**Hand-over after the visit: aerial display hexacopter**

The customer runs evening shows and flies advertising over fairs. Their banners cannot be read after dark. They want a hexacopter with an LED display hanging under it, and will take 60 a year for their crews.

**Display**
- Lit area at least 1.15 m wide and 0.65 m high, pixels no more than 40 mm apart.
- Payload is 1.6 kg: the display with everything that hangs with it.
- A gust may make it pull down with 50 N in all.
- Pictures are loaded without a cable.

**Flight**
- 30 minutes in the air with the display lit.
- With one motor stopped, there must be thrust enough to hold height.
- No more than 15 kg ready to fly.
- No more than 2 m across the turning rotors, to suit their launch mats.
- It takes off from flat ground with the display attached, and stands on its own afterwards.
- Crews land it at up to 1 m/s.

**Batteries**
- They own a stock of 6-cell packs and want to keep using them: 22.2 V, 22 Ah, 195 x 76 x 64 mm, 1.96 kg, with a balance socket on one end.
- One person changes packs between shows, in the dark, without tools.

**Transport and weather**
- It travels in a van. Packed, no item may exceed 1.7 x 0.8 x 0.6 m.
- One person rigs and packs it without tools.
- Dew and light rain must not reach the batteries or the electronics beside them.

**Our side**
We are a small builder of metal and plastic equipment. We have no means of laying up carbon fibre, so whatever we make ourselves has to do without it. Bought-in items may be of any material.

# The design

**What has to be lifted, and for how long**

I budget 12 kg for the aircraft. My own sum of metal and plastic pieces comes nearer 12.8 kg with the display, so I size hover for that: 12.8 x 9.81 = 126 N, or 21 N a rotor. Two of the customer's packs in series give 44.4 V and 44.4 x 22 = 977 Wh. Four packs would add 3.9 kg and pass 15 kg.

Propeller size decides the flight time. With 21 inch propellers I expect 35 A in hover, about 1,550 W. The display adds up to 162 W when all white. Half an hour takes (1,550 + 162) / 2 = 856 Wh, 88% of the packs. At 18 inches the disc area falls to 73%, hover power rises by about 17%, and the same half hour needs some 985 Wh, more than there is. At 24 inches, with the same gap between tips, the rotors span 1.96 m and the lever from motor to arm coupling grows by over a quarter. I take 21 inches on a 1,200 mm motor circle. Neighbouring motors are 600 mm apart, so the tips clear by 600 - 533 = 67 mm. The thin energy reserve is the price.

Each propeller sits directly on a 130 rpm/V outrunner. Hover needs 0.55 N m against 1.1 rated. Full throttle gives an estimated 53 N for 1.4 N m, above the continuous rating but under the 1.8 N m peak, so it is for short bursts only. If one motor stops, the opposite one can be shut down too, and four still give 212 N against 126.

**A display that lies down**

A stiff panel of this size in 2 mm plastic would weigh about 2.5 kg, and the aircraft would need legs nearly a metre long. I use coated cloth with 23 LED strips of 39 pixels, hemmed round a tube at top and bottom. On the ground it lies flat. Rubber feet hold the skids 15 mm up, enough for the top rod, which is 13 mm thick where the cord goes round it. One pair of feet comes down on the cloth and may press on an LED strip. That stays open: before release the strips need a guard where the feet land. Between the strips are 836 vents of 19 mm, which open about a fifth of the cloth to the wind.

Each skid carries a cable tie, a steel link and a loop of cord, which fold aside on landing. A closed link would come off only by cutting the tie, so this one has a sleeve that is unscrewed by hand to let the loop out. On edge, link and sleeve are 14.3 mm high, under the skids' 15. Should the sleeve work open, the link still bears its half of a gust: 25 x 5 = 125 N mm bends the 3 mm wire with 47 MPa. A loop gone slack could then slip out through the gap, though, so the crew tightens and checks both sleeves before each flight. A 25 N pull midway between feet 193 mm apart bends the 10 x 1 skid with 1.2 N m, or 21 MPa.

A 20 A converter feeds the 13.5 A that the strips can take. Each row has its own resettable fuse. A small board with a Wi-Fi module stores the pictures and sends them down one data chain. The module lies over a window in the floor plate, so that its aerial looks out through plastic. The transmitter uses the same 2.4 GHz band, so the crew lights the display before take-off, and that command also turns the Wi-Fi off until the packs are next plugged in.

**Arms that come off**

With fixed arms the aircraft is over 1.1 m wide whichever way it is turned, and misses the van limit. Folding arms would fit, but they put a hinge's play under every motor and flex the power leads at each fold. I make the arms plug in. A 34 mm spigot enters 35 mm into a socket, a pin sets its angle, and a hand-turned M45 x 1.5 collar draws its flange onto the socket's face. The pin enters 3 mm before the contacts meet, so the plug cannot be forced in crooked. An O-ring seals the joint. A second one drags on the tube to keep the collar from shaking loose; there is no positive lock. One that came off would drop an arm in flight, so before release each collar needs a spring catch, freed by hand and proved in a shake test. How it can hold a collar at whatever angle that draws tight has to be worked out.

Full thrust puts 53 x 0.272 = 14.4 N m on the coupling. The arm is a 40 x 1 tube of 6061, which bears 12 MPa there. It is drawn round a single radius and mitred. Spigot, socket and collar are turned from tube. The motor pod is two PC-ABS mouldings; six arms on 60 aircraft make 360 sets a year, and one pair of shapes serves every arm. Motor and speed controller share an aluminium plate that cools the controller and lifts out as a unit on coiled leads.

**A plastic skin over a metal frame**

A bare plastic shell would be too soft to hold six motors steady, so the skin is mostly a cover. It is vacuum formed in ABS as two halves that part level with the arm stubs, which lets both pull off their tools. Inside, a floor plate, six upright ribs and a star-shaped ring are laser cut from 1.9 mm 5083-H32 and welded. I choose that alloy because 6061-T6 loses much more of its strength beside a weld. Tabs and slots locate the pieces.

At the edge of the floor plate a rib carries 53 x 0.49 = 26 N m. Its web, pierced there by a 20 mm hole for leads, would alone bear about 86 MPa, with no help from the plates welded to it. Each rib ends in a fork whose tines are bonded into grooves in the socket over 19 mm.

**Packs, lid and rain**

The packs lie side by side on a slotted tray, between end stops and under two straps. Stacked, they would stand 128 mm high and push the dome up. Side by side, their corners pass the 266 mm hatch with 11 mm to spare. One draw latch at the nose opens the lid, which hinges at the rear. A foam ring 3 mm thick is squeezed to 2 mm under it. Either pack's anti-spark plug isolates the aircraft.

The open lid lies across the two rear stubs, inside the rear rotor discs. The main plugs are under the lid, so the crew must disarm the motors from the transmitter and turn those blades aside before opening it. I accept this because it keeps the latch at the nose and the lid attached, but before release the aircraft needs a key, reached from outside the discs, that locks all six motors off whatever the radio says. How to keep a fault in it from stopping them in flight has to be worked out.

Packs and motor feeds carry no fuse, since one that opened would stop rotors in flight. A short circuit there is therefore limited only by the packs, and I rely on clearances and insulation. Before release each pack lead needs a fuse that only a short can open, and each motor feed a smaller one, so that a shorted arm stops one rotor, not six. Their ratings are still to be set, and a short made on the bench must show that the flight controller, fed from the same board, keeps running through the voltage dip until the fuse opens.

**Coming down at 1 m/s**

I take 190 N on a foot. Its lever to the clamp is 243 mm, so the leg sees 46 N m. Four separate legs would each put that into the thin floor. I bend a left and a right leg from one 14 x 1.5 tube of 7075-T6, so in a level landing nearly all of the two moments meets in the tube. The stress is 46,200 / 167 = 277 MPa, a little over half the yield stress. Slit nylon saddles clamp both hoops between the floor and a laminate belly plate. The feet stand only 193 mm apart fore and aft, but the 1,250 mm skids touch down after less than two degrees of tipping.

**Building and servicing it**

The frame is welded and painted with its bond faces masked, then fitted with nuts, brackets and sockets and bonded into the lower skin. Laps back the seam before the upper skin goes on. Electronics go in through the hatch, then the tray, legs and antenna. Arms are built on the bench and plugged in. Propellers go on after the motors' directions are tested, and the display comes last. Power leads run along the ribs to each coupling; the display's leads leave through a grommet in the belly and have a plug on the way down.

**Check against the brief**

- Lit area and pixels: met. The outer pixels are 1,267 by 726 mm apart, at a pitch of 33.3 by 33 mm.
- Payload 1.6 kg: not shown. The 126 N hover case includes it, but strips with LEDs take 23 x 33 = 759 g and the rods 184 g, which leaves 657 g for cloth, leads and fittings. A cloth light enough has to be chosen and the whole display weighed.
- Gust pull of 50 N: met, at 21 MPa in the skids and about 70 in the top rod, where it overhangs the hangers; the ties are rated at 180 N each.
- Pictures without a cable: to be tested. The display board takes them by Wi-Fi, whose reach from inside the body, between the frame's plates, has to be tried.
- 30 minutes: to be tested. The sum leaves 12% with the display all white, and old packs may miss it. Converter losses, electronics and climb still have to come out of that. A pack that gives under 856 / 44.4 = 19.3 Ah cannot do it, so the customer has to measure the stock and retire such packs.
- One motor stopped: thrust met, at 1.7 times the weight, and holding height on four takes 31.5 N each, or 0.83 N m of the 1.1 rated; control in that state is to be tested.
- 15 kg: met, at 12 to 12.8 kg.
- 2 m span: met, at 1.73 m.
- Take-off with the display, and standing: to be tested. The rod clears the ground, but two feet stand on the cloth, and its LEDs, its unfolding and the folding of the links under the skids have to be proved.
- Landing at 1 m/s: the legs hold if the feet slide. If the rubber grips, I estimate 350 N a foot and 119 MPa beside the frame's welds, against about 155 at yield. To be tested.
- Customer's packs, changed by one person in the dark: missed. They fit, and change without tools once their leads carry the aircraft's QS8 plugs, but until the key is worked out only the radio holds the motors off.
- Packed size: met. The body is 1.25 x 0.66 x 0.51 m and the rolled display 1.49 m long.
- Rigging and packing without tools: met. The arms' collars, the sleeves of the display's two links and its plug are all worked by hand, and the cable ties stay on. But an arm also fits its neighbour's socket, where its rotor would turn the wrong way, so the key pins must be placed differently for the two directions.
- Dew and light rain: to be tested. The hatch and couplings are sealed, and the belly's grommet, which also vents the body, faces down. The pods have open cooling slots near the speed controllers.
- 60 a year: not shown. The hours for 360 arms and 60 welded frames have to be worked out against what our shop can give.
- No carbon fibre of our own making: met; only the propellers are of it, and they are bought.

Five needs are still missed, and the model has nothing for them yet: the collar catches, the key that locks the motors off, the fuses in the pack leads and motor feeds, the guard over the LED strips, and key pins that tell the arms apart.

design.py (build123d, millimetres) builds the pieces and their assembly, and ends with product, the parts list, where each made piece names the folder of its shop programs. Its other words: bodies: what moves as one, the first standing still; joins: how the copies of a body hold; joints: a tree, each at 0 in the pose drawn; stops: copies that meet at the end of a range; cables: drawn only; order: each copy with the way it comes from, and how far; show: about six seconds of the product at work; stands: false if it is held, hung or bolted down; yearly: how many are made in a year; spec: the ratings, loads, sizes and flows of such a product; drives: what moves each axis; tools: tool points with their payload; balances: it walks, flies, swims or balances. Part 1 of 4:

FILE: design.py
"""Hexacopter with a hanging LED screen. The nose points to -y. Heights count from the axis of the arm stubs."""

import functools
import math

from build123d import *


# ---------------------------------------------------------------- layout
ROTOR_R = 600
ARM_ANGLES = (300, 0, 60, 120, 180, 240)  # rotors 1 to 6; odd numbers turn clockwise
GAP_ANGLES = tuple(a + 30 for a in ARM_ANGLES)
RED_ARMS = (0, 5)
BLADE_ANGLES = (23, 177, 135, 46, 96, 136)
WALL = 2
GLUE_GAP = 0.1
DRILL_POINT = 0.3  # of the diameter, at 118 degrees

# ---------------------------------------------------------------- body and lid
CROWN_Z = 119.6
DOME_R, SHOULDER_R = 205, 74
BILGE_R, BILGE_ANGLE = 44.5, 80
FLOOR_BLEND_R = 40
BELLY_Z = -47
FLOOR_Z = BELLY_Z + WALL
STUB_END, STUB_END_R, STUB_TAPER = 314, 24, 5
STUB_R, STUB_LEVEL = 31, (214, 244)  # the stub is a cylinder between these two radii
STUB_ROOT, STUB_ROOT_R = 120, 36
STUB_BLEND = 17
RIM_Z, RIM_EDGE_R, RIM_STEP_W = 51, 3, 2.4
BOND_LINE = 0.15  # between the body's halves
LAP_H, LAP_T, LAP_END = 14, 1.2, 253  # strips that back the seam from socket to socket
HATCH_R, LID_FLANGE_R = 133, 134
SEAM_GAP = 0.6
LID_Z = RIM_Z + SEAM_GAP
LID_WALL, LID_EDGE, LID_RING_T, LID_LIP_R = 1.6, 0.4, 2, 145.5
DOUBLER_W, DOUBLER_H, DOUBLER_SLOPE = 260, 12, 7
REST_PAD_AT, REST_PAD_R, REST_PAD_T = (112, 77), 22, 3
GASKET_R, GASKET_T, GASKET_RECESS = (135, 140), 3, 1.4
RIM_UNDER_Z = RIM_Z - GASKET_RECESS - WALL
BUSH_R, BUSH_ANGLE = 146.5, 295
BUSH_D, BUSH_BORE, BUSH_DEPTH, BUSH_LENGTH, BUSH_FLANGE = 6, 4, 3.5, 4.5, (8, 0.3)
GROMMET_AT, GROMMET_HOLE, GROMMET_ROOM = (66, -85), 12, 17  # it also vents the body for the barometer
TIE_BUNDLE, TIE_STRAP, TIE_HEAD = 7.5, (2.5, 1), (5, 4.7, 3.6)  # a cable tie over the grommet takes the pull of the screen's leads

# ---------------------------------------------------------------- hinge and latch
HINGE_LENGTH, HINGE_LEAF, HINGE_T, HINGE_KNUCKLE, HINGE_PIN = 30, 16.5, 1.6, 5, 2
HINGE_PAD = (HINGE_LENGTH, 9, 0.3)  # the moving leaf lies on a pad under the lid's ring, clear of the trimmed edge
HINGE_Y, HINGE_Z = 157, LID_Z - HINGE_PAD[2] - HINGE_KNUCKLE / 2
CLIP_GROOVE, CLIP_D, CLIP_T, CLIP_AT = 1.5, 4, 0.4, HINGE_LENGTH / 2 + 0.2  # a DIN 6799 clip keeps the hinge's pin in
FIXED_LEAF_HOLES, MOVING_LEAF_HOLES = ([(x, y) for x in (-9.5, 9.5)] for y in (-9, -13.5))  # the open lid prises the fixed leaf, so its screws stand near the pin
HINGE_NOTCH_W, HINGE_NOTCH_R, HINGE_NOTCH_Z = 38, 4, 44.8
HINGE_BLOCK, LATCH_BLOCK = (58, 7), (22, 14, 7.5)
LID_OPEN = 185.5  # the rear blades are turned aside by hand before the lid is opened
LATCH_ANGLE, CATCH_ANGLE = 63, 45.5  # slopes of the skin under each
FITTING_GAP, INSERT_SINK = 0.03, 0.35
LATCH_T, LEVER_W, LEVER_TAIL, LEVER_R, LEVER_OPEN = 0.8, 17, -24, 3.8, 120
LEVER_PIVOT, BAIL_PIVOT = (11, 3.6), (5, 4.2)  # for a curved lid: the bail draws 6 mm and pulls 1.2 mm past centre
BAIL_W, BAIL_WIRE = 24, 2
LATCH_HOLES = [(4.5, 0), (-4.5, 0)]
CATCH_HOLES = [(5, -5.3), (5, 5.3)]
HOOK_AT = (-6, LATCH_T + BAIL_WIRE / 2 + 0.05)

# ---------------------------------------------------------------- frame
# Its sheet is 5083 in temper H32, which stays strong beside the welds
FRAME_T, SLOT_PLAY = 1.9, 0.2
FLOOR_PLATE_R, FLOOR_TOP = 112, FLOOR_Z + FRAME_T
RING_Z, RING_R, RING_FLAT, RING_TAB, RING_SLOT_R = -5, 112, 20, 12, 128
RING_NECK, RING_NECK_W, RING_PAD, RING_PAD_W, RING_TIP, RING_TIP_W = 178, 54.4, 185, 57.8, 205, 57  # its points reach into the stubs, and are bonded to their skin
RING_WINDOW, RING_TIP_WINDOW = [(130, 7), (174, 7), (174, 21), (130, 42)], (189.5, 14, 19, 14)
RING_TOP, RING_SCREW_R = RING_Z + FRAME_T, 118
RIB_NOSE, RIB_SHOULDER, RIB_KNEE, RIB_FULL, RIB_H, RIB_TIP_H = (80, -38), 100, (134, -41.6), 163, 57.8, 44.8
RIB_TAB_R, RIB_TAB = 97, 14
RIB_FORK, RIB_FORK_H = 256, 34
FORK_LAP, FORK_LEAD_IN = 19, 1  # the tines run on along the socket, in its two grooves
RIB_HOLE_AT, RIB_HOLE_D = (110, -21), 20  # for the screen's leads; the web under and beyond it stays whole, and carries the arm's moment to the floor plate
RIB_WINDOWS = [(186, 11.5, 40, 19), (186, -15.5, 44, 13), (232, -5, 30, 30)]  # radius, height, length, width
RIB_DIP_R, RIB_DIP_Z = 25, 19  # for the antenna's lead
BRACKET_R, BRACKET_T, BRACKET_W, BRACKET_FOOT, BRACKET_FOOT_Z = 135.5, 2.5, (28, 38), 10, -39.5
BRACKET_RIB, BRACKET_RIB_Y, BRACKET_RIB_TOP, BRACKET_WINDOWS_Z = 18, 13, 39, (-23.5, 11.5, 33.5)
CLINCH_HOLE = {3: 4.2, 4: 5.4}

# ---------------------------------------------------------------- inside the body
TRAY_Z, TRAY_T, TRAY_R = RING_TOP, 3, 124
TRAY_TOP = TRAY_Z + TRAY_T
LAMINATE_T = 2
PACK, PACK_CORNER_R = (76, 195, 64), 4  # packs 5 longer and 4 wider still pass the hatch with 5 mm to spare
PACK_X = PACK[0] / 2
STOP_Y, STOP, STOP_FOOT, STOP_PEG_AT = 100, (100, 2.5, 16), (11, 2), (35, 7)
STRAP_Y, STRAP_W, STRAP_T = 48, 25, 1.5
MAIN_PLUG_R, MAIN_PLUG_ANGLES, MAIN_PLUG, MAIN_PLUG_PITCH = 103, (15, 165), (12, 26), 13  # QS8, beside the packs
MAIN_SOCKET_H, MAIN_PLUG_TOP, MAIN_PLUG_DEPTH = 24, 44, 10
MAIN_EAR_W, MAIN_EAR_T, MAIN_SCREW_Y = 10, 3, 18.5  # the sockets drop between two lugs of the ring with their leads on
STACK_HOLES = [(x, y) for x in (-22.5, 22.5) for y in (-22.5, 22.5)]  # 45 mm square
STANDOFF_H, SPACER_H, BOARD_T, DAMPER_T, DAMPER_D = 10, 8, 1.6, 3, 12
POWER_BOARD = (-46, 46, -50, 65)  # left, right, front, rear
POWER_BOARD_CORNER = 14
POWER_Z = FLOOR_Z + STANDOFF_H
POWER_TOP = POWER_Z + BOARD_T
OUTLET_X, OUTLET_SPACING, OUTLET_PITCH, OUTLET_HOLE = 38, 27, 7.2, 2.7  # XT60PW, one for each arm
OUTLET, OUTLET_BODY, OUTLET_NOSE, LEAD_PLUG_LENGTH = (15.6, 8.2), (-1.9, 8), 7.4, 16
PACK_PAD_X, PACK_PAD_Y, PACK_WIRE_HOLE = 16.5, 60, 5.4  # for 10 mm2 flexible leads to IEC 60228; minus on the left, plus on the right
AVIONICS_PORT, CONVERTER_PORT, DISPLAY_FEED_PORT = (0, -46), (-22, -44), (20, -45)
DECK, DECK_Z = (54, 60), POWER_TOP + SPACER_H
DAMPERS = [(x, y) for x in (-12, 12) for y in (-21, 21)]
PILOT, PILOT_Z = (39, 58, 15), DECK_Z + LAMINATE_T + DAMPER_T
CONVERTER, CONVERTER_Y, CONVERTER_STUD_X = (37, 58, 13), -89, 34  # a quarter brick
RECEIVER, RECEIVER_AT = (22, 40, 7), (64, -44)
DISPLAY_BOARD, DISPLAY_Y, DISPLAY_Z = (70, 40), 86, POWER_Z
DISPLAY_HOLES = [(x, y) for x in (-31, 31) for y in (-16, 16)]
DISPLAY_POWER_PORT, DISPLAY_DATA_PORT = (19, 15), (8, 15)
WIFI_MODULE, WIFI_MODULE_AT = (25.5, 18, 3.1), (0, -5)  # over the window in the floor plate
STANDOFFS = STACK_HOLES + [(x, DISPLAY_Y + y) for x, y in DISPLAY_HOLES]

# ---------------------------------------------------------------- arm coupling; z runs outward from the socket's mouth
MOUTH = 328
THREAD_D, THREAD_PITCH = 45, 1.5  # M45 x 1.5
THREAD_ALLOWANCE = 0.08  # off the socket's thread and onto the collar's, so that they run as 6g in 6H after anodising
THREAD_LENGTH = MOUTH - STUB_END
SOCKET_LENGTH, SOCKET_BORE, SOCKET_DEPTH = 46, 34, 39
SOCKET_WAIST_D, SOCKET_WAIST_W, SOCKET_WAISTS = 38, 3, (GLUE_GAP - THREAD_LENGTH, -21, -24, -35)
SOCKET_SLOT_W, SOCKET_SLOT_DEPTH = FRAME_T + 0.15, 6  # for the fork of a rib, which sets the key upright
SOCKET_GROOVE_END, SOCKET_SAW_D = -29, 20  # the slot goes on along both sides, as deep as the waists, and runs out into one of them
COUPLING_BORE = 29
NOSE_D, NOSE_LENGTH = SOCKET_BORE - 0.05, 35
FLANGE_D, FLANGE_T = 43, 4
TAIL_LENGTH, TAIL_BORE, TAIL_NECK_D, TAIL_NECK_W = 34, 31, 35.8, 3
GROOVE_Z, GROOVE_W, GROOVE_D, O_RING_CORD = -6, 2, 31.6, 1.5
KEY_R, KEY_D, KEY_LENGTH, KEY_HOLE, KEY_HOLE_DEPTH = 19.3, 2.5, 14, 2.6, 10.5  # the key enters 3 mm before the contacts meet
LEAD_IN = 0.5
COLLAR_D, COLLAR_Z, COLLAR_LIP_BORE, COLLAR_EDGE_R = 52, (-13.5, 10.5), 40.6, 2
COLLAR_RELIEF_D, COLLAR_RELIEF_Z = 45.5, -1
FLUTES, FLUTE_D, FLUTE_DEPTH, FLUTE_END_Z = 18, 6.35, 0.8, -6.5
COLLAR_TURNS = 9
DRAG_RING_Z, DRAG_GROOVE_D = 7, 42.4  # an O-ring in the lip rubs on the arm, and its drag keeps the collar from shaking loose
LOCK_ANGLES = (45, 135, 225, 315)
STUB_SCREW_Z, STUB_TAP_DEPTH, STUB_DRILL_DEPTH, STUB_DRILL = -31, 4.6, 5.3, 2.05  # M2.5, blind so as not to pass the O-ring by
ARM_SCREW_Z, LOCK_HOLE = 28, 2.8
CARRIER_LENGTH, CARRIER_FLANGE = 6, 1.5
LUG_R, LUG_NOTCH, LUG_LENGTH = 15, 3.175, 2.5  # a lug on each carrier lies in a notch in line with the key
PLUG, PLUG_LENGTH, PLUG_FLOAT = (12, 18), 13, 0.3  # the receptacle floats in its carrier
PLUG_PITCH, POWER_PIN, SIGNAL_PIN = 8, (2, 3.5, 8), (-3.5, 1.2, 6)  # height, diameter, length
SIGNAL_PITCH, SNAP_ARM, SNAP_BARB = 3, (5, 0.9), (1, 2)

# ---------------------------------------------------------------- arm, pod, motor and propeller
ARM_D, ARM_WALL, ARM_START, ARM_LEAD_IN = 40, 1, MOUTH + FLANGE_T, 0.4
TAIL_D = ARM_D - 2 * ARM_WALL - 2 * GLUE_GAP
ARM_BEND_AT, ARM_BEND_R, ARM_RISE, ARM_END = 378, 340, 22, 548  # the tube ends in an upright mitre, which sets the pod upright
NECK_BORE, NECK_SPIGOT, NECK_SCREW_AT, NECK_HOLE, NECK_PILOT, NECK_BOSS = 33, 32, 22, 3, 2.3, (11, 6.4, 3.6)  # the pod's spigot is bonded and screwed into the tube
POD_R, POD_BELT_Z = 44, 48  # the pod's two moulded halves part along the tube's axis and the belt
LIP, LIP_H, LIP_DRAFT, DRAFT = (0.05, 1), 3, 2, 0.6  # the lower half's lip, from the inside of the wall
POD_UPPER_R, POD_SIDE_R, POD_SIDE_ANGLE, POD_CORNER_R = 68, 110, 13, 21
POD_TOP, POD_MOUTH_D, POD_BLEND = 71, 73, 6
POD_SLOTS, POD_SLOT, POD_SLOT_PITCH = 5, (24, 3.5), 8
MOTOR_Z = 44
PLATE_D, PLATE_T = 72, 4.76
PLATE_Z = MOTOR_Z - PLATE_T
POST_R, POST_D, POST_BORE, POST_FLOOR, WEB_T = 29, 9.6, 6.2, 4, 1.2
POST_SLEEVE_BORE, POST_SLEEVE_D = 3.4, 4.6  # a metal sleeve in each post's floor takes the screw's preload
CROSS = (45, 135, 225, 315)
PLATE_KEY = 9
MOTOR_D, MOTOR_H, MOTOR_SEAT, MOTOR_HOLE_R = 70, 33, 35, 15
MOTOR_SHAFT, MOTOR_BEARING, MOTOR_BEARING_Z = 6, (15, 5), (2, 21)  # two 696
STATOR_D, STATOR_Z, STATOR_TEETH, MAGNETS = 62, (10, 25), 24, 28
ESC, ESC_SCREW_Y, ESC_EAR_T = (50, 26, 11), 18, 2
ESC_PLUG, ESC_PLUG_AT = (30, 17, 9), (23, 0, -9)  # in the pod's neck, from the end of the arm's bend
COIL_R, COIL_QUARTERS = 12, 9  # the arm's leads are coiled, and give 100 mm to lift motor, controller and plug out
HUB_D, HUB_T, PILOT_D, PROP_SCREW_X = 30, 8, 4, 6
PROP_PLATE_D, PROP_PLATE_T = 22, 1.9
# radius, chord, leading edge ahead of the axis, height of the leading edge, pitch angle, thickness
BLADE = [(9, 20, 10, 4.4, 2, 6.4), (24, 22, 10.5, 5.8, 10, 6), (45, 31, 13, 8.2, 18, 5.2), (72, 45, 17.5, 9.4, 18, 4.8), (102, 53, 20, 9.2, 14.5, 4.4), (135, 51, 20, 8.4, 11.5, 3.9),
         (170, 44, 18, 7.4, 9.5, 3.2), (205, 36, 15.5, 6.4, 8, 2.6), (236, 28, 12.5, 5.6, 7, 2), (257, 22, 10, 5.1, 6.5, 1.5), (266.5, 16, 6.5, 4.6, 6, 1)]

# ---------------------------------------------------------------- landing gear
LEG_D, LEG_WALL = 14, 1.5
LEG_ROOT_Y, LEG_ROOT_Z, LEG_YAW, LEG_LEAN = 34, -54.5, 14, 12
LEG_MIDDLE_R, LEG_BEND_AT, LEG_BEND_R = 115, 51, 254  # a left and a right leg are one hoop
SKID_D, SKID_WALL, SKID_LENGTH, SKID_Z = 10, 1, 1250, -365
TEE_D, TEE_LENGTH, TEE_NECK_D, TEE_H, TEE_FLOOR, TEE_BORE = 19.5, 26, 18, 25, 10, 14.29  # a 9/16 inch drill
TEE_BOSS_D, TEE_BOSS_H, LEG_FOOT, LEG_FOOT_STUD = 11, 12.5, (10, 8), (4, 5)  # the feet keep the skids off the screen's rod
SADDLE, SADDLE_TURN, SADDLE_SLIT, SADDLE_SCREW_Y = (16, 34), 7.5, 1.5, 11.5  # the saddles grip so many degrees into the bend
SADDLE_CORNER_R, SADDLE_BORE = 4, LEG_D + 0.2
BELLY_PLATE, BELLY_PLATE_CORNER, BELLY_PLATE_CORNER_R = (224, 164), (90, 70), 45  # an oval
WING_NUT_SPAN, WING_NUT_H, WING_NUT_BOSS, WING_NUT_T = 20, 10.4, (8, 6.4, 5.2), 1.6  # DIN 315 M4
CAP_WALL, CAP_LENGTH, RUBBER_FIT = 0.8, 10, 0.97

# ---------------------------------------------------------------- antenna
MAST_X = -229
BAND_W, BAND_T, BAND_Z, BAND_FLAT, BAND_BEND_R, BAND_WRAP, BAND_EAR_R, BAND_EAR = 12, 0.61, 33.5, 9, 3, 172, 1.5, 9.5
BAND_HOLE_FROM_END = 5
POST_OD, FOOT_TOP, FOOT_SPIGOT, FOOT_BORE, FOOT_FLOOR_Z, FOOT_SCREW_Y = 30, 45, 8, 20, 41, 5.5
LEAD_HOLE, LEAD_SLEEVE = 4.5, (3, 5)  # the sleeve seals and grips the lead through foot, band and stub
RADOME_D, RADOME_Z, RADOME_EDGE_R, RADOME_WALL = 86, (95, 117), 9, 1.8
RADOME_SCREW_Z, RADOME_SCREW_ANGLES = 100, (0, 90, 180, 270)
GNSS, GNSS_Z = (60, 11), 100

# ---------------------------------------------------------------- screen
COLUMNS, ROWS, COLUMN_PITCH, ROW_PITCH = 39, 23, 100 / 3, 33  # a lit field of 1310 x 760
STRIP, LED = (1310, 10, 0.4), (5, 1.6)
VENT_D = 19
CLOTH_W, CLOTH_T = 1352, 0.5
ROD_D, ROD_WALL, ROD_LENGTH = 8, 1, 1490
HEM_ANGLE, HEM_BEND_R, HEM_FLAP, HEM_GAP = 10, 3, 12, 0.05
HANGER_STRAP, HANGER_HEAD = (3.6, 1.1), (4.5, 6.5, 5.5)  # a cable tie round the skid
LINK_LENGTH, LINK_W, LINK_WIRE, LINK_SLEEVE = 30, 13, 3, (5.5, 9)  # the sleeve is unscrewed by hand to let the cord out
LINK_TOP = SKID_D / 2 + 0.3 + LINK_W / 2  # from the skid's axis down to the centre of each of the link's ends
LINK_BOTTOM = LINK_TOP + LINK_LENGTH - LINK_W
CORD_D, ROD_DROP = 2.5, 46  # a loop of cord hitched round the rod
ROD_Z = SKID_Z - ROD_DROP
TOP_MARGIN, BOTTOM_MARGIN = 91, 52  # from each rod to the nearest row
ROD_SPACING = TOP_MARGIN + (ROWS - 1) * ROW_PITCH + BOTTOM_MARGIN
NOTCH_W, NOTCH_DROP = 10, 10
BUS_X, BUS_TOP, TAP_HOLE_AT, TAP_HOLE_D, DATA_HOLE_RISE = 669, -62, (662, -6), 6, 12  # the supply runs down the back of the cloth
ROW_FUSE, ROW_FUSE_X = (4.5, 3.2, 1), -648  # size 1812
SCREEN_PLUG_AT, SCREEN_PLUG, SCREEN_PLUG_PITCH = (46, -20, -285), (20, 9, 30), 6
HEIGHT = -ROD_Z + ROD_SPACING + ROD_D / 2 + CAP_WALL


# ---------------------------------------------------------------- sizes that follow
def sin(degrees):
    return math.sin(math.radians(degrees))


def cos(degrees):
    return math.cos(math.radians(degrees))


def polar(radius, degrees):
    return radius * cos(degrees), radius * sin(degrees)


BASE = (Align.CENTER, Align.CENTER, Align.MIN)
TOP = (Align.CENTER, Align.CENTER, Align.MAX)
FLIP = Rot(180, 0, 0)

DOME_CENTRE = Vector(0, 0, CROWN_Z - DOME_R)
DOME_ANGLE = math.degrees(math.acos(-DOME_CENTRE.Z / (DOME_R - SHOULDER_R)))  # the body is widest level with the stubs
SHOULDER_CENTRE = DOME_CENTRE + Vector(0, -sin(DOME_ANGLE), cos(DOME_ANGLE)) * (DOME_R - SHOULDER_R)


def pad_frame(centre, radius, slope):
    """On the nose: z stands out of the skin, x runs up the slope."""
    normal = Vector(0, -sin(slope), cos(slope))
    return Plane(centre + normal * (radius + FITTING_GAP), x_dir=(0, cos(slope), sin(slope)), z_dir=normal).location


LATCH = pad_frame(SHOULDER_CENTRE, SHOULDER_R, LATCH_ANGLE)
CATCH = pad_frame(DOME_CENTRE, DOME_R, CATCH_ANGLE)
BAIL_REACH = (LATCH.inverse() * CATCH * Pos(HOOK_AT[0] - 0.05, 0, HOOK_AT[1])).position - Vector(BAIL_PIVOT[0], 0, BAIL_PIVOT[1])
BAIL = LATCH * Plane((BAIL_PIVOT[0], 0, BAIL_PIVOT[1]), x_dir=BAIL_REACH, z_dir=BAIL_REACH.cross(Vector(0, 1, 0))).location
HINGE, HINGE_NOTCH_Y = Pos(0, HINGE_Y, HINGE_Z), HINGE_Y - HINGE_LEAF - 0.3
COUPLING = Plane((MOUTH, 0, 0), x_dir=(0, 0, 1), z_dir=(1, 0, 0)).location

LAP_NOTCH = [along * sin(GAP_ANGLES[1]) - across / 2 * cos(GAP_ANGLES[1]) + play for along, across, play in ((RING_PAD, RING_PAD_W, -SLOT_PLAY), (RING_TIP, RING_NECK_W, SLOT_PLAY))]
FORK_SHOULDER, FORK_END = (MOUTH - SOCKET_LENGTH + depth for depth in (SOCKET_SLOT_DEPTH, FORK_LAP))
MAIN_PLUG_PLACES = [Rot(0, 0, a) * Pos(MAIN_PLUG_R, 0) for a in MAIN_PLUG_ANGLES]
MAIN_SCREWS = [place * Pos(0, side * MAIN_SCREW_Y) for place in MAIN_PLUG_PLACES for side in (-1, 1)]
RING_NUTS = [Pos(polar(RING_SCREW_R, a)) for a in GAP_ANGLES] + MAIN_SCREWS
OUTLET_PLACES = [Pos(math.copysign(OUTLET_X, cos(a)), OUTLET_SPACING * round(sin(a))) * Rot(0, 0, 0 if cos(a) > 0 else 180) for a in ARM_ANGLES]
CONVERTER_STUDS = [(side * CONVERTER_STUD_X, CONVERTER_Y) for side in (-1, 1)]


def arm_axis(turn):
    """On the arm's bend, so many degrees into it; x runs along the tube."""
    return Pos(ARM_BEND_AT, 0, ARM_BEND_R) * Rot(0, -turn, 0) * Pos(0, 0, -ARM_BEND_R)


ARM_KNEE = arm_axis(ARM_RISE)
ARM_STRAIGHT = (ARM_END - ARM_KNEE.position.X) / cos(ARM_RISE)
NECK = ARM_KNEE * Pos(ARM_STRAIGHT, 0) * Rot(0, 90, 0)  # at the tube's end; z runs into the pod, x down
NECK_SCREW = NECK * Pos(ARM_D / 2, 0, -NECK_SCREW_AT) * Rot(0, 90, 0)
POD_NECK, POD_SCREW, POD_SHOULDER = Pos(-ROTOR_R, 0) * NECK, Pos(-ROTOR_R, 0) * NECK_SCREW, ARM_END - ROTOR_R
LEG_BEND = math.degrees(math.acos(cos(LEG_YAW) * sin(LEG_LEAN)))


def leg_frame(sx, sy):
    """x along the leg's root, y the way that it bends."""
    along, end = Vector(sx * cos(LEG_YAW), sy * sin(LEG_YAW), 0), Vector(sx * sin(LEG_LEAN), 0, -cos(LEG_LEAN))
    return Plane((0, sy * LEG_ROOT_Y, LEG_ROOT_Z), x_dir=along, z_dir=along.cross(end)).location


def leg_axis(sx, sy, turn):
    """On a leg's long bend, so many degrees into it; x runs along the tube."""
    return leg_frame(sx, sy) * Pos(LEG_BEND_AT, LEG_BEND_R) * Rot(0, 0, turn) * Pos(0, -LEG_BEND_R)


LEG_FROM = LEG_MIDDLE_R * sin(LEG_YAW) / cos(LEG_YAW)
KNEE = leg_axis(1, 1, LEG_BEND).position
SHIN = (KNEE.Z - SKID_Z) / cos(LEG_LEAN) - TEE_FLOOR
SKID_X, FOOT_Y = KNEE.X + (SHIN + TEE_FLOOR) * sin(LEG_LEAN), KNEE.Y
CORNERS = [(sx, sy) for sx in (-1, 1) for sy in (-1, 1)]
SADDLES = [Plane(leg_axis(sx, sy, SADDLE_TURN).position, x_dir=(sx * cos(LEG_YAW), sy * sin(LEG_YAW), 0), z_dir=(0, 0, 1)).location for sx, sy in CORNERS]
SADDLE_H = BELLY_Z - SADDLES[0].position.Z
BELLY_PLATE_Z = BELLY_Z - 2 * SADDLE_H - LAMINATE_T
LEG_SCREWS, LEG_STUDS = ([tuple((saddle * Pos(0, side * sx * sy * SADDLE_SCREW_Y)).position)[:2] for saddle, (sx, sy) in zip(SADDLES, CORNERS)] for side in (-1, 1))
FLOOR_HOLES = [(LEG_SCREWS, CLINCH_HOLE[4]), (LEG_STUDS, 4), (STANDOFFS, CLINCH_HOLE[3]), (CONVERTER_STUDS, 3)]


def radial(z, seat, angles):
    """Places round the z axis at that height, each with its own z pointing outward."""
    return [Plane((*polar(seat, a), z), x_dir=(0, 0, 1), z_dir=(*polar(1, a), 0)).location for a in angles]


def stub_radius(z, inset):
    """On the taper at the stub's end, in the coupling's coordinates."""
    return STUB_END_R - inset - (z + THREAD_LENGTH) * sin(STUB_TAPER) / cos(STUB_TAPER)


STUB_SEATS = [place * Rot(0, STUB_TAPER, 0) for place in radial(STUB_SCREW_Z, stub_radius(STUB_SCREW_Z, 0), LOCK_ANGLES)]
SOCKET_SEATS = [place * Pos(0, 0, -WALL - GLUE_GAP) for place in STUB_SEATS]


def band_path():
    """Half of the antenna band from the middle of its top: (straight, turn to the left, inner radius) in a row."""
    top, bend, ring = BAND_Z + BAND_T / 2, BAND_BEND_R + BAND_T / 2, STUB_R + BAND_T / 2
    reach = math.hypot(BAND_FLAT, top - bend)
    knee = math.degrees(math.atan2(BAND_FLAT, top - bend) + math.acos((ring - bend) / reach))
    return [(BAND_FLAT, -knee, BAND_BEND_R), (math.sqrt(reach**2 - (ring - bend) ** 2), knee - BAND_WRAP, STUB_R), (0, BAND_WRAP - 90, BAND_EAR_R), (BAND_EAR, 0, 0)]


BAND_EAR_Y = (STUB_R + BAND_T / 2) * sin(BAND_WRAP) - (BAND_EAR_R + BAND_T / 2) * (1 - sin(BAND_WRAP))
BAND_SCREW_Z = (STUB_R + BAND_T + BAND_EAR_R) * cos(BAND_WRAP) - BAND_EAR + BAND_HOLE_FROM_END

HEM_R = ROD_D / 2 + 0.02
CLOTH_Y = -(CLOTH_T + HEM_GAP) / 2
HEM_SIDE = ((HEM_R + CLOTH_T / 2) * cos(HEM_ANGLE) + CLOTH_Y - (HEM_BEND_R + CLOTH_T / 2) * (1 - cos(HEM_ANGLE))) / sin(HEM_ANGLE)
HEM_DROP = (HEM_R + HEM_BEND_R + CLOTH_T) * sin(HEM_ANGLE) + HEM_SIDE * cos(HEM_ANGLE)
HEM_PATH = [(0, HEM_ANGLE, HEM_BEND_R), (HEM_SIDE, -180 - 2 * HEM_ANGLE, HEM_R), (HEM_SIDE, HEM_ANGLE, HEM_BEND_R), (HEM_FLAP, 0, 0)]
ROW_Z = [-TOP_MARGIN - k * ROW_PITCH for k in range(ROWS)]
STRIP_Y = CLOTH_Y - CLOTH_T / 2
VENTS = [((k - (COLUMNS - 2) / 2) * COLUMN_PITCH, z - ROW_PITCH / 2, VENT_D) for z in ROW_Z[:-1] for k in range(COLUMNS - 1)]
DATA_HOLE = (-TAP_HOLE_AT[0], ROW_Z[0] + DATA_HOLE_RISE)
CLOTH_HOLES = VENTS + [(side * TAP_HOLE_AT[0], z + TAP_HOLE_AT[1], TAP_HOLE_D) for z in ROW_Z for side in (-1, 1)] + [(*DATA_HOLE, TAP_HOLE_D)]


def folded_section(plane, start, heading, path, thickness):
    """The section of a sheet whose middle runs from start along the path."""
    with BuildSketch(plane) as section:
        with BuildLine():
            ends = []
            for side in (-1, 1):
                way = heading
                at = Vector(start) + Vector(polar(side * thickness / 2, way + 90))
                first = at
                for straight, turn, radius in path:
                    if straight:
                        at = Line(at, at + Vector(polar(straight, way))) @ 1
                    if turn:
                        at = JernArc(at, polar(1, way), radius + thickness / 2 - side * math.copysign(thickness / 2, turn), turn) @ 1
                        way += turn
                ends.append((first, at))
            Line(ends[0][0], ends[1][0])
            Line(ends[0][1], ends[1][1])
        make_face()
    return section.sketch


# ================================================================ body
@functools.cache
def hull(inset):
    """Body and lid as one solid of revolution, inset from the skin."""
    with BuildPart() as part:
        with BuildSketch(Plane.XZ):
            with BuildLine():
                dome = JernArc((0, CROWN_Z - inset), (1, 0), DOME_R - inset, -DOME_ANGLE)
                shoulder = JernArc(dome @ 1, dome % 1, SHOULDER_R - inset, DOME_ANGLE - 90)
                bilge = JernArc(shoulder @ 1, shoulder % 1, BILGE_R - inset, -BILGE_ANGLE)
                fall = (bilge @ 1).Y - (BELLY_Z + inset) - (FLOOR_BLEND_R - inset) * (1 - sin(BILGE_ANGLE))
                cone = Line(bilge @ 1, bilge @ 1 + (bilge % 1) * (fall / cos(BILGE_ANGLE)))
                blend = JernArc(cone @ 1, cone % 1, FLOOR_BLEND_R - inset, BILGE_ANGLE - 90)
                Polyline(blend @ 1, (0, BELLY_Z + inset), dome @ 0)
            make_face()
        revolve(axis=Axis.Z)
    return part.part


def stub(inset):
    with BuildPart() as part:
        with BuildSketch(Plane.XY.rotated((LOCK_ANGLES[0], 0, 0))):
            with BuildLine():
                taper = Line((STUB_END, STUB_END_R - inset), (MOUTH - SOCKET_LENGTH, stub_radius(-SOCKET_LENGTH, inset)))
                Spline(taper @ 1, (STUB_LEVEL[1], STUB_R - inset), tangents=(taper % 1, (-1, 0)))
                Line((STUB_LEVEL[1], STUB_R - inset), (STUB_LEVEL[0], STUB_R - inset))
                TangentArc((STUB_LEVEL[0], STUB_R - inset), (STUB_ROOT, STUB_ROOT_R - inset), tangent=(-1, 0))
                Polyline((STUB_ROOT, STUB_ROOT_R - inset), (STUB_ROOT, 0), (STUB_END, 0), (STUB_END, STUB_END_R - inset))
            make_face()
        revolve(axis=Axis.X)
    return part.part


@functools.cache
def body_form(inset):
    """The hull with its six blended stubs."""
    centre, arm = hull(inset), stub(inset)
    with BuildPart() as part:
        add(centre, rotation=(0, 0, GAP_ANGLES[0]))
        with PolarLocations(0, len(ARM_ANGLES)):
            add(arm)
        roots = [e for e in part.edges().filter_by(GeomType.BSPLINE) if math.hypot(e.center().X, e.center().Y) < STUB_LEVEL[0]]
        fillet(roots, STUB_BLEND + inset)
    return part.part


def above_rim(inset):
    """All that lies over the rim, which is recessed for the gasket."""
    rim, step = RIM_Z - inset, GASKET_R[1] + 0.5 + inset / 4
    with BuildPart() as part:
        with BuildSketch(Plane.XZ):
            Polygon((0, rim - GASKET_RECESS), (step, rim - GASKET_RECESS), (step + RIM_STEP_W, rim), (STUB_END, rim), (STUB_END, CROWN_Z + 1), (0, CROWN_Z + 1), align=None)
        revolve(axis=Axis.Z)
    return part.part


def rimmed_form(inset):
    form, above = body_form(inset), above_rim(inset)
    with BuildPart() as part:
        add(form)
        add(above, mode=Mode.SUBTRACT)
        fillet(part.faces().sort_by(Axis.Z)[-1].edges(), RIM_EDGE_R - inset)
    return part.part


def shell_half(keep):
    """The body is bonded from two formed halves that part level with the stubs' axes."""
    skin, room = rimmed_form(0), rimmed_form(WALL)
    with BuildPart() as part:
        add(skin)
        add(room, mode=Mode.SUBTRACT)
        split(bisect_by=Plane.XY.offset(BOND_LINE / 2 if keep == Keep.TOP else -BOND_LINE / 2), keep=keep)
        with PolarLocations(0, len(ARM_ANGLES)):
            with Locations(*[COUPLING * seat for seat in STUB_SEATS]):
                Cylinder(LOCK_HOLE / 2, 3 * WALL, mode=Mode.SUBTRACT)
    return part.part


def make_seam_lap():
    """Backs the seam between two stubs, and two notches set it on the points of the frame's ring; x runs out through the gap."""
    outer, inner, half = body_form(WALL + GLUE_GAP), body_form(WALL + GLUE_GAP + LAP_T), 180 / len(ARM_ANGLES)
    near, far = LAP_NOTCH
    with BuildPart() as part:
        with BuildSketch():
            Polygon((0, 0), polar(LAP_END / cos(half), -half), polar(LAP_END / cos(half), half), align=None)
        extrude(amount=LAP_H / 2, both=True)
        add(outer, rotation=(0, 0, -half), mode=Mode.INTERSECT)
        add(inner, rotation=(0, 0, -half), mode=Mode.SUBTRACT)
        with Locations(*[(RING_TIP, side * (near + far) / 2, RING_TOP) for side in (-1, 1)]):
            Box(RING_TIP, far - near, LAP_H, align=TOP, mode=Mode.SUBTRACT)
    return part.part


def make_lower_shell():
    half = shell_half(Keep.BOTTOM)
    with BuildPart() as part:
        add(half)
        with Locations(*[(x, y, FLOOR_Z) for x, y in LEG_SCREWS + LEG_STUDS]):
            Cylinder(2.25, 3 * WALL, mode=Mode.SUBTRACT)
        with Locations((*GROMMET_AT, FLOOR_Z)):
            Cylinder(GROMMET_HOLE / 2, 3 * WALL, mode=Mode.SUBTRACT)
    return part.part


def make_upper_shell():
    half = shell_half(Keep.TOP)
    with BuildPart() as part:
        add(half)
        with BuildSketch(Plane.XY.offset(HINGE_NOTCH_Z)):
            with Locations((0, HINGE_NOTCH_Y)):
                RectangleRounded(HINGE_NOTCH_W, 2 * HINGE_LEAF, HINGE_NOTCH_R, align=(Align.CENTER, Align.MIN))
        extrude(amount=HINGE_LEAF, mode=Mode.SUBTRACT)
        with Locations((0, 0, RIM_Z)):
            Cylinder(HATCH_R, 4 * WALL, mode=Mode.SUBTRACT)
            with Locations(polar(BUSH_R, BUSH_ANGLE)):
                Cylinder(BUSH_D / 2 + GLUE_GAP / 2, 4 * WALL, mode=Mode.SUBTRACT)
        with Locations(*[LATCH * Pos(at) for at in LATCH_HOLES]):
            Cylinder(LOCK_HOLE / 2, 4 * WALL, mode=Mode.SUBTRACT)
        with Locations((MAST_X, 0, STUB_R)):
            Cylinder(LEAD_HOLE / 2, 4 * WALL, mode=Mode.SUBTRACT)
    return part.part


def make_hinge_block():
    """Bonded under the rim, it shuts the rim's notch and carries the fixed leaf."""
    room, above, (width, height), seat = hull(WALL + GLUE_GAP), above_rim(WALL + GLUE_GAP), HINGE_BLOCK, HINGE_Z - HINGE_KNUCKLE / 2
    with BuildPart() as part:
        with Locations((0, BRACKET_R + BRACKET_T + 0.3, seat - height)):
            Box(width, HINGE_LEAF + 5, 2 * height, align=(Align.CENTER, Align.MIN, Align.MIN))
        add(above, mode=Mode.SUBTRACT)
        with Locations((0, HINGE_NOTCH_Y, seat)):
            Box(HINGE_LENGTH + 0.6, HINGE_LEAF, height, align=(Align.CENTER, Align.MIN, Align.MIN), mode=Mode.SUBTRACT)
        add(room, mode=Mode.INTERSECT)
        with Locations(*[(x, HINGE_Y + y, seat) for x, y in FIXED_LEAF_HOLES]):
            CounterBoreHole(1.35, 1.75, 3, depth=5)
    return part.part


def make_latch_block():
    """Bonded behind the skin; it holds the latch's inserts."""
    room = hull(WALL + GLUE_GAP)
    with BuildPart() as part:
        with Locations(LATCH):
            Box(*LATCH_BLOCK, align=TOP)
        add(room, mode=Mode.INTERSECT)
        with Locations(*[LATCH * Pos(at) for at in LATCH_HOLES]):
            Cylinder(1.75, WALL + INSERT_SINK + 4, align=TOP, mode=Mode.SUBTRACT)
    return part.part


def make_lid():
    skin, room = hull(0), hull(LID_WALL)
    with BuildPart() as part:
        add(skin)
        add(room, mode=Mode.SUBTRACT)
        split(bisect_by=Plane.XY.offset(LID_Z))
        chamfer(part.faces().sort_by(Axis.Z)[0].outer_wire().edges(), LID_EDGE)
        with Locations(*[CATCH * Pos(at) for at in CATCH_HOLES]):
            Cylinder(LOCK_HOLE / 2, 4 * WALL, mode=Mode.SUBTRACT)
    return part.part


def rest_pads():
    """They back the dome where the open lid lies on the two rear stubs."""
    room = hull(LID_WALL + GLUE_GAP + REST_PAD_T)
    with BuildPart() as part:
        with Locations(*[(side * REST_PAD_AT[0], REST_PAD_AT[1], LID_Z + 0.5) for side in (-1, 1)]):
            Cylinder(REST_PAD_R, CROWN_Z - LID_Z, align=BASE)
        add(room, mode=Mode.SUBTRACT)
    return part.part


def make_lid_ring():
    """Bonded into the dome's edge; it presses the gasket and holds the inserts of hinge and catch."""
    room, pads = hull(LID_WALL + GLUE_GAP), rest_pads()
    with BuildPart() as part:
        with BuildSketch(Plane.XZ):
            Polygon((LID_FLANGE_R, LID_Z), (HINGE_Y, LID_Z), (HINGE_Y, LID_Z + 8), (LID_LIP_R, LID_Z + 8), (LID_LIP_R, LID_Z + LID_RING_T), (LID_FLANGE_R, LID_Z + LID_RING_T), align=None)
        revolve(axis=Axis.Z)
        with BuildSketch(Plane.XZ):  # doubler behind the hinge, which tapers out along the ring
            with Locations((0, LID_Z + 1)):
                Trapezoid(DOUBLER_W, DOUBLER_H, DOUBLER_SLOPE, align=(Align.CENTER, Align.MIN))
        extrude(amount=-HINGE_Y)
        Cylinder(LID_FLANGE_R, CROWN_Z, align=BASE, mode=Mode.SUBTRACT)
        add(pads)
        with Locations(CATCH * Pos(CATCH_HOLES[0][0] - 1.5, 0)):  # block behind the catch
            Box(11, 19, 8, align=TOP)
        add(room, mode=Mode.INTERSECT)
        split(bisect_by=Plane.XY.offset(LID_Z))
        with Locations((0, HINGE_Y - HINGE_LEAF, LID_Z)):
            Box(*HINGE_PAD, align=(Align.CENTER, Align.MIN, Align.MAX))
        with Locations(*[(x, HINGE_Y + y, LID_Z - HINGE_PAD[2]) for x, y in MOVING_LEAF_HOLES]):
            Cylinder(1.75, 3, align=BASE, mode=Mode.SUBTRACT)
            Cylinder(1.35, 4.2, align=BASE, mode=Mode.SUBTRACT)
        with Locations(*[CATCH * Pos(at) for at in CATCH_HOLES]):
            Cylinder(1.75, LID_WALL + INSERT_SINK + 4, align=TOP, mode=Mode.SUBTRACT)
            Cylinder(1.35, 7, align=TOP, mode=Mode.SUBTRACT)
        with Locations((*polar(BUSH_R, BUSH_ANGLE), LID_Z)):  # locating peg
            Cone(BUSH_BORE / 2 - 0.7, BUSH_BORE / 2 - 0.2, 3.2, align=TOP)
    return part.part


def make_rim_bush():
    """Takes the lid's peg; it is blind, because it lies outside the gasket."""
    with BuildPart() as part:
        Cylinder(BUSH_FLANGE[0] / 2, BUSH_FLANGE[1], align=TOP)
        Cylinder(BUSH_D / 2, BUSH_LENGTH, align=TOP)
        Cylinder(BUSH_BORE / 2, BUSH_DEPTH, align=TOP, mode=Mode.SUBTRACT)
    return part.part


def make_floor_rib():
    """Runs from the floor plate through a stub, and its fork is bonded into the socket; x runs outward and y up."""
    level, tip, tine = RIB_H / 2, RIB_TIP_H / 2, SOCKET_WAIST_D / 2 + SLOT_PLAY
    mouth = [(FORK_SHOULDER, tine), (FORK_END - FORK_LEAD_IN, tine), (FORK_END, tine + FORK_LEAD_IN)]
    with BuildPart() as part:
        with BuildSketch():
            Polygon((RIB_NOSE[0], FLOOR_TOP), (FLOOR_PLATE_R + 1, FLOOR_TOP), RIB_KNEE, (RIB_FULL, -level), (STUB_LEVEL[1], -level), (FORK_END, -tip), (FORK_END, tip),
                    (STUB_LEVEL[1], level), (RIB_FULL, level), (RING_SLOT_R, RING_TOP), (RING_SLOT_R, RING_Z), (RIB_SHOULDER, RING_Z), RIB_NOSE, align=None)
            with Locations((RIB_TAB_R, FLOOR_TOP)):
                Rectangle(RIB_TAB, 2 * (FRAME_T - SLOT_PLAY))
            with Locations((FORK_END, 0)):
                RectangleRounded(2 * (FORK_END - RIB_FORK), RIB_FORK_H, 8, mode=Mode.SUBTRACT)
            Polygon(*[(x, side * y) for side in (-1, 1) for x, y in mouth[::-side]], align=None, mode=Mode.SUBTRACT)
            with Locations((-MAST_X, RIB_DIP_Z + RIB_DIP_R)):
                Circle(RIB_DIP_R, mode=Mode.SUBTRACT)
            with Locations(RIB_HOLE_AT):
                Circle(RIB_HOLE_D / 2, mode=Mode.SUBTRACT)
            for radius, height, length, width in RIB_WINDOWS:
                with Locations((radius, height)):
                    RectangleRounded(length, width, 6, mode=Mode.SUBTRACT)
        extrude(amount=FRAME_T)
    return part.part


def make_gasket():
    with BuildPart() as part:
        with BuildSketch():
            Circle(GASKET_R[1])
            Circle(GASKET_R[0], mode=Mode.SUBTRACT)
        extrude(amount=GASKET_T)
    return part.part


def make_wall_bracket():
    """Sits on a tab of the frame's ring, and ties the rim to the bilge; x runs outward."""
    room, top, (low, high) = hull(WALL + GLUE_GAP), RIM_UNDER_Z - GLUE_GAP, BRACKET_W
    with BuildPart() as part:
        with BuildSketch(Plane.YZ.offset(BRACKET_R)) as sketch:
            Polygon((-low / 2, BELLY_Z), (low / 2, BELLY_Z), (low / 2, BRACKET_FOOT_Z), (high / 2, top), (-high / 2, top), (-low / 2, BRACKET_FOOT_Z), align=None)
            fillet(sketch.vertices().group_by(Axis.Y)[-1], 2)
            for k, z in enumerate(BRACKET_WINDOWS_Z):
                with Locations((0, z)):
                    RectangleRounded(18 + 3 * k, 18, 2.5, mode=Mode.SUBTRACT)
            with Locations((0, RING_Z + FRAME_T / 2)):
                Rectangle(RING_TAB + 2 * SLOT_PLAY, FRAME_T + 2 * SLOT_PLAY, mode=Mode.SUBTRACT)
        extrude(amount=BRACKET_T)
        with BuildSketch(*[Plane.XZ.offset(side * BRACKET_RIB_Y) for side in (-1, 1)]):  # ribs
            Polygon((BRACKET_R + 1, BELLY_Z), (BRACKET_R + BRACKET_T + BRACKET_RIB, BELLY_Z), (BRACKET_R + BRACKET_T, BRACKET_RIB_TOP), (BRACKET_R + 1, BRACKET_RIB_TOP), align=None)
        extrude(amount=BRACKET_T / 2, both=True)
        with Locations((BRACKET_R + BRACKET_T, 0, BRACKET_FOOT_Z)):
            Box(BRACKET_FOOT, low, BRACKET_FOOT_Z - BELLY_Z, align=(Align.MAX, Align.CENTER, Align.MAX))
        add(room, mode=Mode.INTERSECT)
    return part.part


def make_floor_plate():
    with BuildPart() as part:
        with BuildSketch():
            Circle(FLOOR_PLATE_R)
            RectangleRounded(30, 60, 6, mode=Mode.SUBTRACT)
            with Locations((0, DISPLAY_Y - 4)):
                RectangleRounded(46, 38, 6, mode=Mode.SUBTRACT)
            with Locations(GROMMET_AT):
                Circle(GROMMET_ROOM / 2, mode=Mode.SUBTRACT)
            with PolarLocations(RIB_TAB_R, len(ARM_ANGLES)):
                Rectangle(RIB_TAB + SLOT_PLAY, FRAME_T + SLOT_PLAY, mode=Mode.SUBTRACT)
            for places, diameter in FLOOR_HOLES:
                with Locations(*places):
                    Circle(diameter / 2, mode=Mode.SUBTRACT)
        extrude(amount=FRAME_T)
    return part.part

def make_frame_ring():
    """A star that drops over the six ribs; it carries the tray, the main sockets and the wall brackets."""
    flat, (x, y, length, width) = BRACKET_R - GLUE_GAP, RING_TIP_WINDOW
    shoulder = Vector(flat, -RING_FLAT).rotate(Axis.Z, 180 / len(ARM_ANGLES))
    flank = [(RING_TIP, RING_TIP_W / 2), (RING_PAD, RING_PAD_W / 2), (RING_PAD, RING_NECK_W / 2), (RING_NECK, RING_NECK_W / 2), (shoulder.X, shoulder.Y)]
    with BuildSketch() as windows:
        Polygon(*RING_WINDOW, align=None)
        fillet(windows.vertices(), 3)
        with Locations((x, y)):
            RectangleRounded(length, width, 3)
        mirror(about=Plane.XZ)
    with BuildPart() as part:
        with BuildSketch():
            RegularPolygon(flat, len(ARM_ANGLES), major_radius=False)
            with PolarLocations(0, len(ARM_ANGLES)):
                Polygon(*[(px, side * py) for side in (-1, 1) for px, py in flank[::side]], align=None)
                add(windows.sketch, mode=Mode.SUBTRACT)
            with PolarLocations(RING_SLOT_R - SLOT_PLAY / 2, len(ARM_ANGLES)):
                Rectangle(RING_TIP, FRAME_T + SLOT_PLAY, align=(Align.MIN, Align.CENTER), mode=Mode.SUBTRACT)
            with PolarLocations(BRACKET_R, len(GAP_ANGLES), GAP_ANGLES[0]):
                Rectangle(2 * BRACKET_T + 1, RING_TAB)
            Circle(RING_R, mode=Mode.SUBTRACT)
            with Locations(*[place * Pos(MAIN_EAR_W / 2, 0) for place in MAIN_SCREWS]):
                SlotCenterToCenter(MAIN_EAR_W + 2, MAIN_EAR_W)
            with Locations(*RING_NUTS):
                Circle(CLINCH_HOLE[3] / 2, mode=Mode.SUBTRACT)
        extrude(amount=FRAME_T)
    return part.part


def make_tray():
    with BuildPart() as part:
        with BuildSketch():
            Circle(TRAY_R)
            with GridLocations(30, 0, 4, 1):  # long slots
                SlotOverall(96, 12, rotation=90, mode=Mode.SUBTRACT)
            with Locations(*[(sx * 63, sy * 22) for sx, sy in CORNERS]):
                SlotOverall(32, 6, rotation=90, mode=Mode.SUBTRACT)
            with Locations(*[(sx * 32, sy * y) for sx, sy in CORNERS for y in (62, 76, 90)]):
                SlotOverall(42, 6, mode=Mode.SUBTRACT)
            with Locations(*[(sx * (PACK[0] + STRAP_T / 2), sy * STRAP_Y) for sx, sy in CORNERS]):
                SlotOverall(STRAP_W + 7, 5, rotation=90, mode=Mode.SUBTRACT)
            with Locations(*[place * Pos(-MAIN_PLUG[0] / 2 - 2, 0) for place in MAIN_PLUG_PLACES]):  # the tray lifts off past the main sockets
                RectangleRounded(TRAY_R / 2, 2 * MAIN_SCREW_Y + MAIN_EAR_W + 2, 4, align=(Align.MIN, Align.CENTER), mode=Mode.SUBTRACT)
            with Locations(*[polar(RING_SCREW_R, a) for a in GAP_ANGLES], *[(sx * STOP_PEG_AT[0], sy * (STOP_Y + STOP_PEG_AT[1])) for sx, sy in CORNERS]):
                Circle(1.7, mode=Mode.SUBTRACT)
        extrude(amount=TRAY_T)
    return part.part


def make_pack_stop():
    """Pegged and bonded to the tray at each end of the packs, which lie toward -y."""
    (length, wall, height), (foot, foot_t) = STOP, STOP_FOOT
    with BuildPart() as part:
        with BuildSketch(Plane.YZ):
            Polygon((0, 0), (foot, 0), (foot, foot_t), (wall, foot_t), (wall, height), (wall / 2, height), (0, height - 2 * wall), align=None)
        extrude(amount=length / 2, both=True)
        with BuildSketch(*[Plane.YZ.offset(k * STOP_PEG_AT[0]) for k in (-1, 0, 1)]):  # gussets
            Polygon((wall, foot_t), (foot, foot_t), (wall, height), align=None)
        extrude(amount=wall / 2, both=True)
        with Locations(*[(side * STOP_PEG_AT[0], STOP_PEG_AT[1]) for side in (-1, 1)]):
            Cylinder(1.6, TRAY_T - 0.3, align=TOP)
        chamfer(part.edges().group_by(Axis.Z)[0], 0.4)
    return part.part


def make_deck():
    with BuildPart() as part:
        with BuildSketch():
            RectangleRounded(*DECK, 5)
            RectangleRounded(26, 22, 4, mode=Mode.SUBTRACT)
            with Locations(*STACK_HOLES):
                Circle(1.7, mode=Mode.SUBTRACT)
        extrude(amount=LAMINATE_T)
    return part.part


def make_damper():
    with BuildPart() as part:
        Cylinder(DAMPER_D / 2, DAMPER_T, align=BASE)
    return part.part


def make_power_board():
    left, right, front, rear = POWER_BOARD
    with BuildPart() as part:
        with BuildSketch() as sketch:
            with Locations(((left + right) / 2, (front + rear) / 2)):
                Rectangle(right - left, rear - front)
            chamfer(sketch.vertices(), POWER_BOARD_CORNER)
            with Locations(*STACK_HOLES):
                Circle(1.6, mode=Mode.SUBTRACT)
            with Locations((-PACK_PAD_X, PACK_PAD_Y), (PACK_PAD_X, PACK_PAD_Y)):
                Circle(PACK_WIRE_HOLE / 2, mode=Mode.SUBTRACT)
            with Locations(*OUTLET_PLACES):
                with GridLocations(0, OUTLET_PITCH, 1, 2):
                    Circle(OUTLET_HOLE / 2, mode=Mode.SUBTRACT)
        extrude(amount=BOARD_T)
    return part.part


def make_display_board():
    with BuildPart() as part:
        with BuildSketch():
            RectangleRounded(*DISPLAY_BOARD, 3)
            with Locations(*DISPLAY_HOLES):
                Circle(1.6, mode=Mode.SUBTRACT)
        extrude(amount=BOARD_T)
    return part.part


# ================================================================ arms
def make_socket():
    """Its tail is bonded onto the fork of a rib, and its taper between the two halves of a stub."""
    front, rear = (stub_radius(z, WALL + GLUE_GAP) for z in (-THREAD_LENGTH, LEAD_IN - SOCKET_LENGTH))
    thread, bore, back = THREAD_D / 2, SOCKET_BORE / 2, COUPLING_BORE / 2
    screw_hole = turned([(0, 1), (1.25, 1), (1.25, -STUB_TAP_DEPTH), (STUB_DRILL / 2, -STUB_TAP_DEPTH), (STUB_DRILL / 2, -STUB_DRILL_DEPTH), (0, -STUB_DRILL_DEPTH - DRILL_POINT * STUB_DRILL)])
    with BuildPart() as part:
        with BuildSketch(Plane.XZ):
            Polygon((bore + LEAD_IN, 0), (thread - 1, 0), (thread, -1), (thread, -THREAD_LENGTH), (front, -THREAD_LENGTH), (rear, LEAD_IN - SOCKET_LENGTH), (rear - LEAD_IN, -SOCKET_LENGTH),
                    (back + LEAD_IN, -SOCKET_LENGTH), (back, LEAD_IN - SOCKET_LENGTH), (back, -SOCKET_DEPTH - LEAD_IN), (back + LEAD_IN, -SOCKET_DEPTH), (bore, -SOCKET_DEPTH), (bore, -3 * LEAD_IN), align=None)
            with Locations(*[(SOCKET_WAIST_D / 2, z) for z in SOCKET_WAISTS]):
                Rectangle(STUB_R, SOCKET_WAIST_W, align=(Align.MIN, Align.MAX), mode=Mode.SUBTRACT)
        revolve(axis=Axis.Z)
        with Locations((KEY_R, 0)):
            Cylinder(KEY_HOLE / 2, KEY_HOLE_DEPTH, align=TOP, mode=Mode.SUBTRACT)
        with Locations((KEY_R, 0, -KEY_HOLE_DEPTH)):
            Cone(0, KEY_HOLE / 2, DRILL_POINT * KEY_HOLE, align=TOP, mode=Mode.SUBTRACT)
        with Locations(*SOCKET_SEATS):
            add(screw_hole, mode=Mode.SUBTRACT)
        with Locations((0, 0, -SOCKET_LENGTH)):
            Box(2 * STUB_R, SOCKET_SLOT_W, SOCKET_SLOT_DEPTH, align=BASE, mode=Mode.SUBTRACT)
        with BuildSketch(Plane.XZ):  # grooves for the fork's tines
            with Locations((0, SOCKET_GROOVE_END - FORK_LAP / 2)):
                with GridLocations(SOCKET_WAIST_D + SOCKET_SAW_D, 0, 2, 1):
                    SlotCenterToCenter(FORK_LAP, SOCKET_SAW_D, rotation=90)
        extrude(amount=SOCKET_SLOT_W / 2, both=True, mode=Mode.SUBTRACT)
        with BuildSketch(Plane.XY.offset(-SOCKET_LENGTH)):  # notch for the carrier's lug
            SlotCenterPoint((LUG_R / 2, 0), (LUG_R, 0), LUG_NOTCH)
        extrude(amount=SOCKET_LENGTH - SOCKET_DEPTH + 1, mode=Mode.SUBTRACT)
    return part.part


def make_spigot():
    nose, flange, tail, bore, end = NOSE_D / 2, FLANGE_D / 2, TAIL_D / 2, COUPLING_BORE / 2, FLANGE_T + TAIL_LENGTH
    with BuildPart() as part:
        with BuildSketch(Plane.XZ):
            Polygon((bore + LEAD_IN, -NOSE_LENGTH), (nose - LEAD_IN, -NOSE_LENGTH), (nose, 3 * LEAD_IN - NOSE_LENGTH), (nose, 0), (flange, 0), (flange, FLANGE_T), (tail, FLANGE_T),
                    (tail, end - LEAD_IN), (tail - LEAD_IN, end), (TAIL_BORE / 2 + LEAD_IN, end), (TAIL_BORE / 2, end - LEAD_IN), (TAIL_BORE / 2, FLANGE_T + 2 * TAIL_NECK_W), (bore, FLANGE_T + TAIL_NECK_W),
                    (bore, LEAD_IN - NOSE_LENGTH), align=None)
            with Locations((TAIL_NECK_D / 2, FLANGE_T)):  # the key's reamer runs out into this neck
                Rectangle(3, TAIL_NECK_W, align=(Align.MIN, Align.MIN), mode=Mode.SUBTRACT)
            with Locations((GROOVE_D / 2, GROOVE_Z)):
                Rectangle(3, GROOVE_W, align=(Align.MIN, Align.CENTER), mode=Mode.SUBTRACT)
        revolve(axis=Axis.Z)
        with Locations((KEY_R, 0)):
            Cylinder(KEY_D / 2, FLANGE_T, align=BASE, mode=Mode.SUBTRACT)
        with Locations((LUG_R, 0, -NOSE_LENGTH)):  # notch for the carrier's lug
            Box(2 * LUG_NOTCH, LUG_NOTCH, LUG_LENGTH + 0.5, align=BASE, mode=Mode.SUBTRACT)
        with Locations(*radial(ARM_SCREW_Z, tail, LOCK_ANGLES)):
            Cylinder(1.25, 6, align=TOP, mode=Mode.SUBTRACT)  # M2.5
    return part.part


def make_collar():
    out, thread, relief, lip, (low, high) = COLLAR_D / 2, THREAD_D / 2, COLLAR_RELIEF_D / 2, COLLAR_LIP_BORE / 2, COLLAR_Z
    with BuildPart() as part:
        with BuildSketch(Plane.XZ) as sketch:
            Polygon((thread + 0.3, low), (out - LEAD_IN, low), (out, low + LEAD_IN), (out, high), (lip + LEAD_IN, high), (lip, high - LEAD_IN), (lip, FLANGE_T),
                    (relief, FLANGE_T), (relief, COLLAR_RELIEF_Z), (thread, COLLAR_RELIEF_Z), (thread, low + 0.3), align=None)
            fillet(sketch.vertices().group_by(Axis.Y)[-1].sort_by(Axis.X)[-1], COLLAR_EDGE_R)
            with Locations((DRAG_GROOVE_D / 2, DRAG_RING_Z)):
                Rectangle(3, GROOVE_W, align=(Align.MAX, Align.CENTER), mode=Mode.SUBTRACT)
        revolve(axis=Axis.Z)
        with Locations((0, 0, FLUTE_END_Z)):
            with PolarLocations(out - FLUTE_DEPTH + FLUTE_D / 2, FLUTES):
                Cylinder(FLUTE_D / 2, high - low, align=BASE, mode=Mode.SUBTRACT)
    return part.part
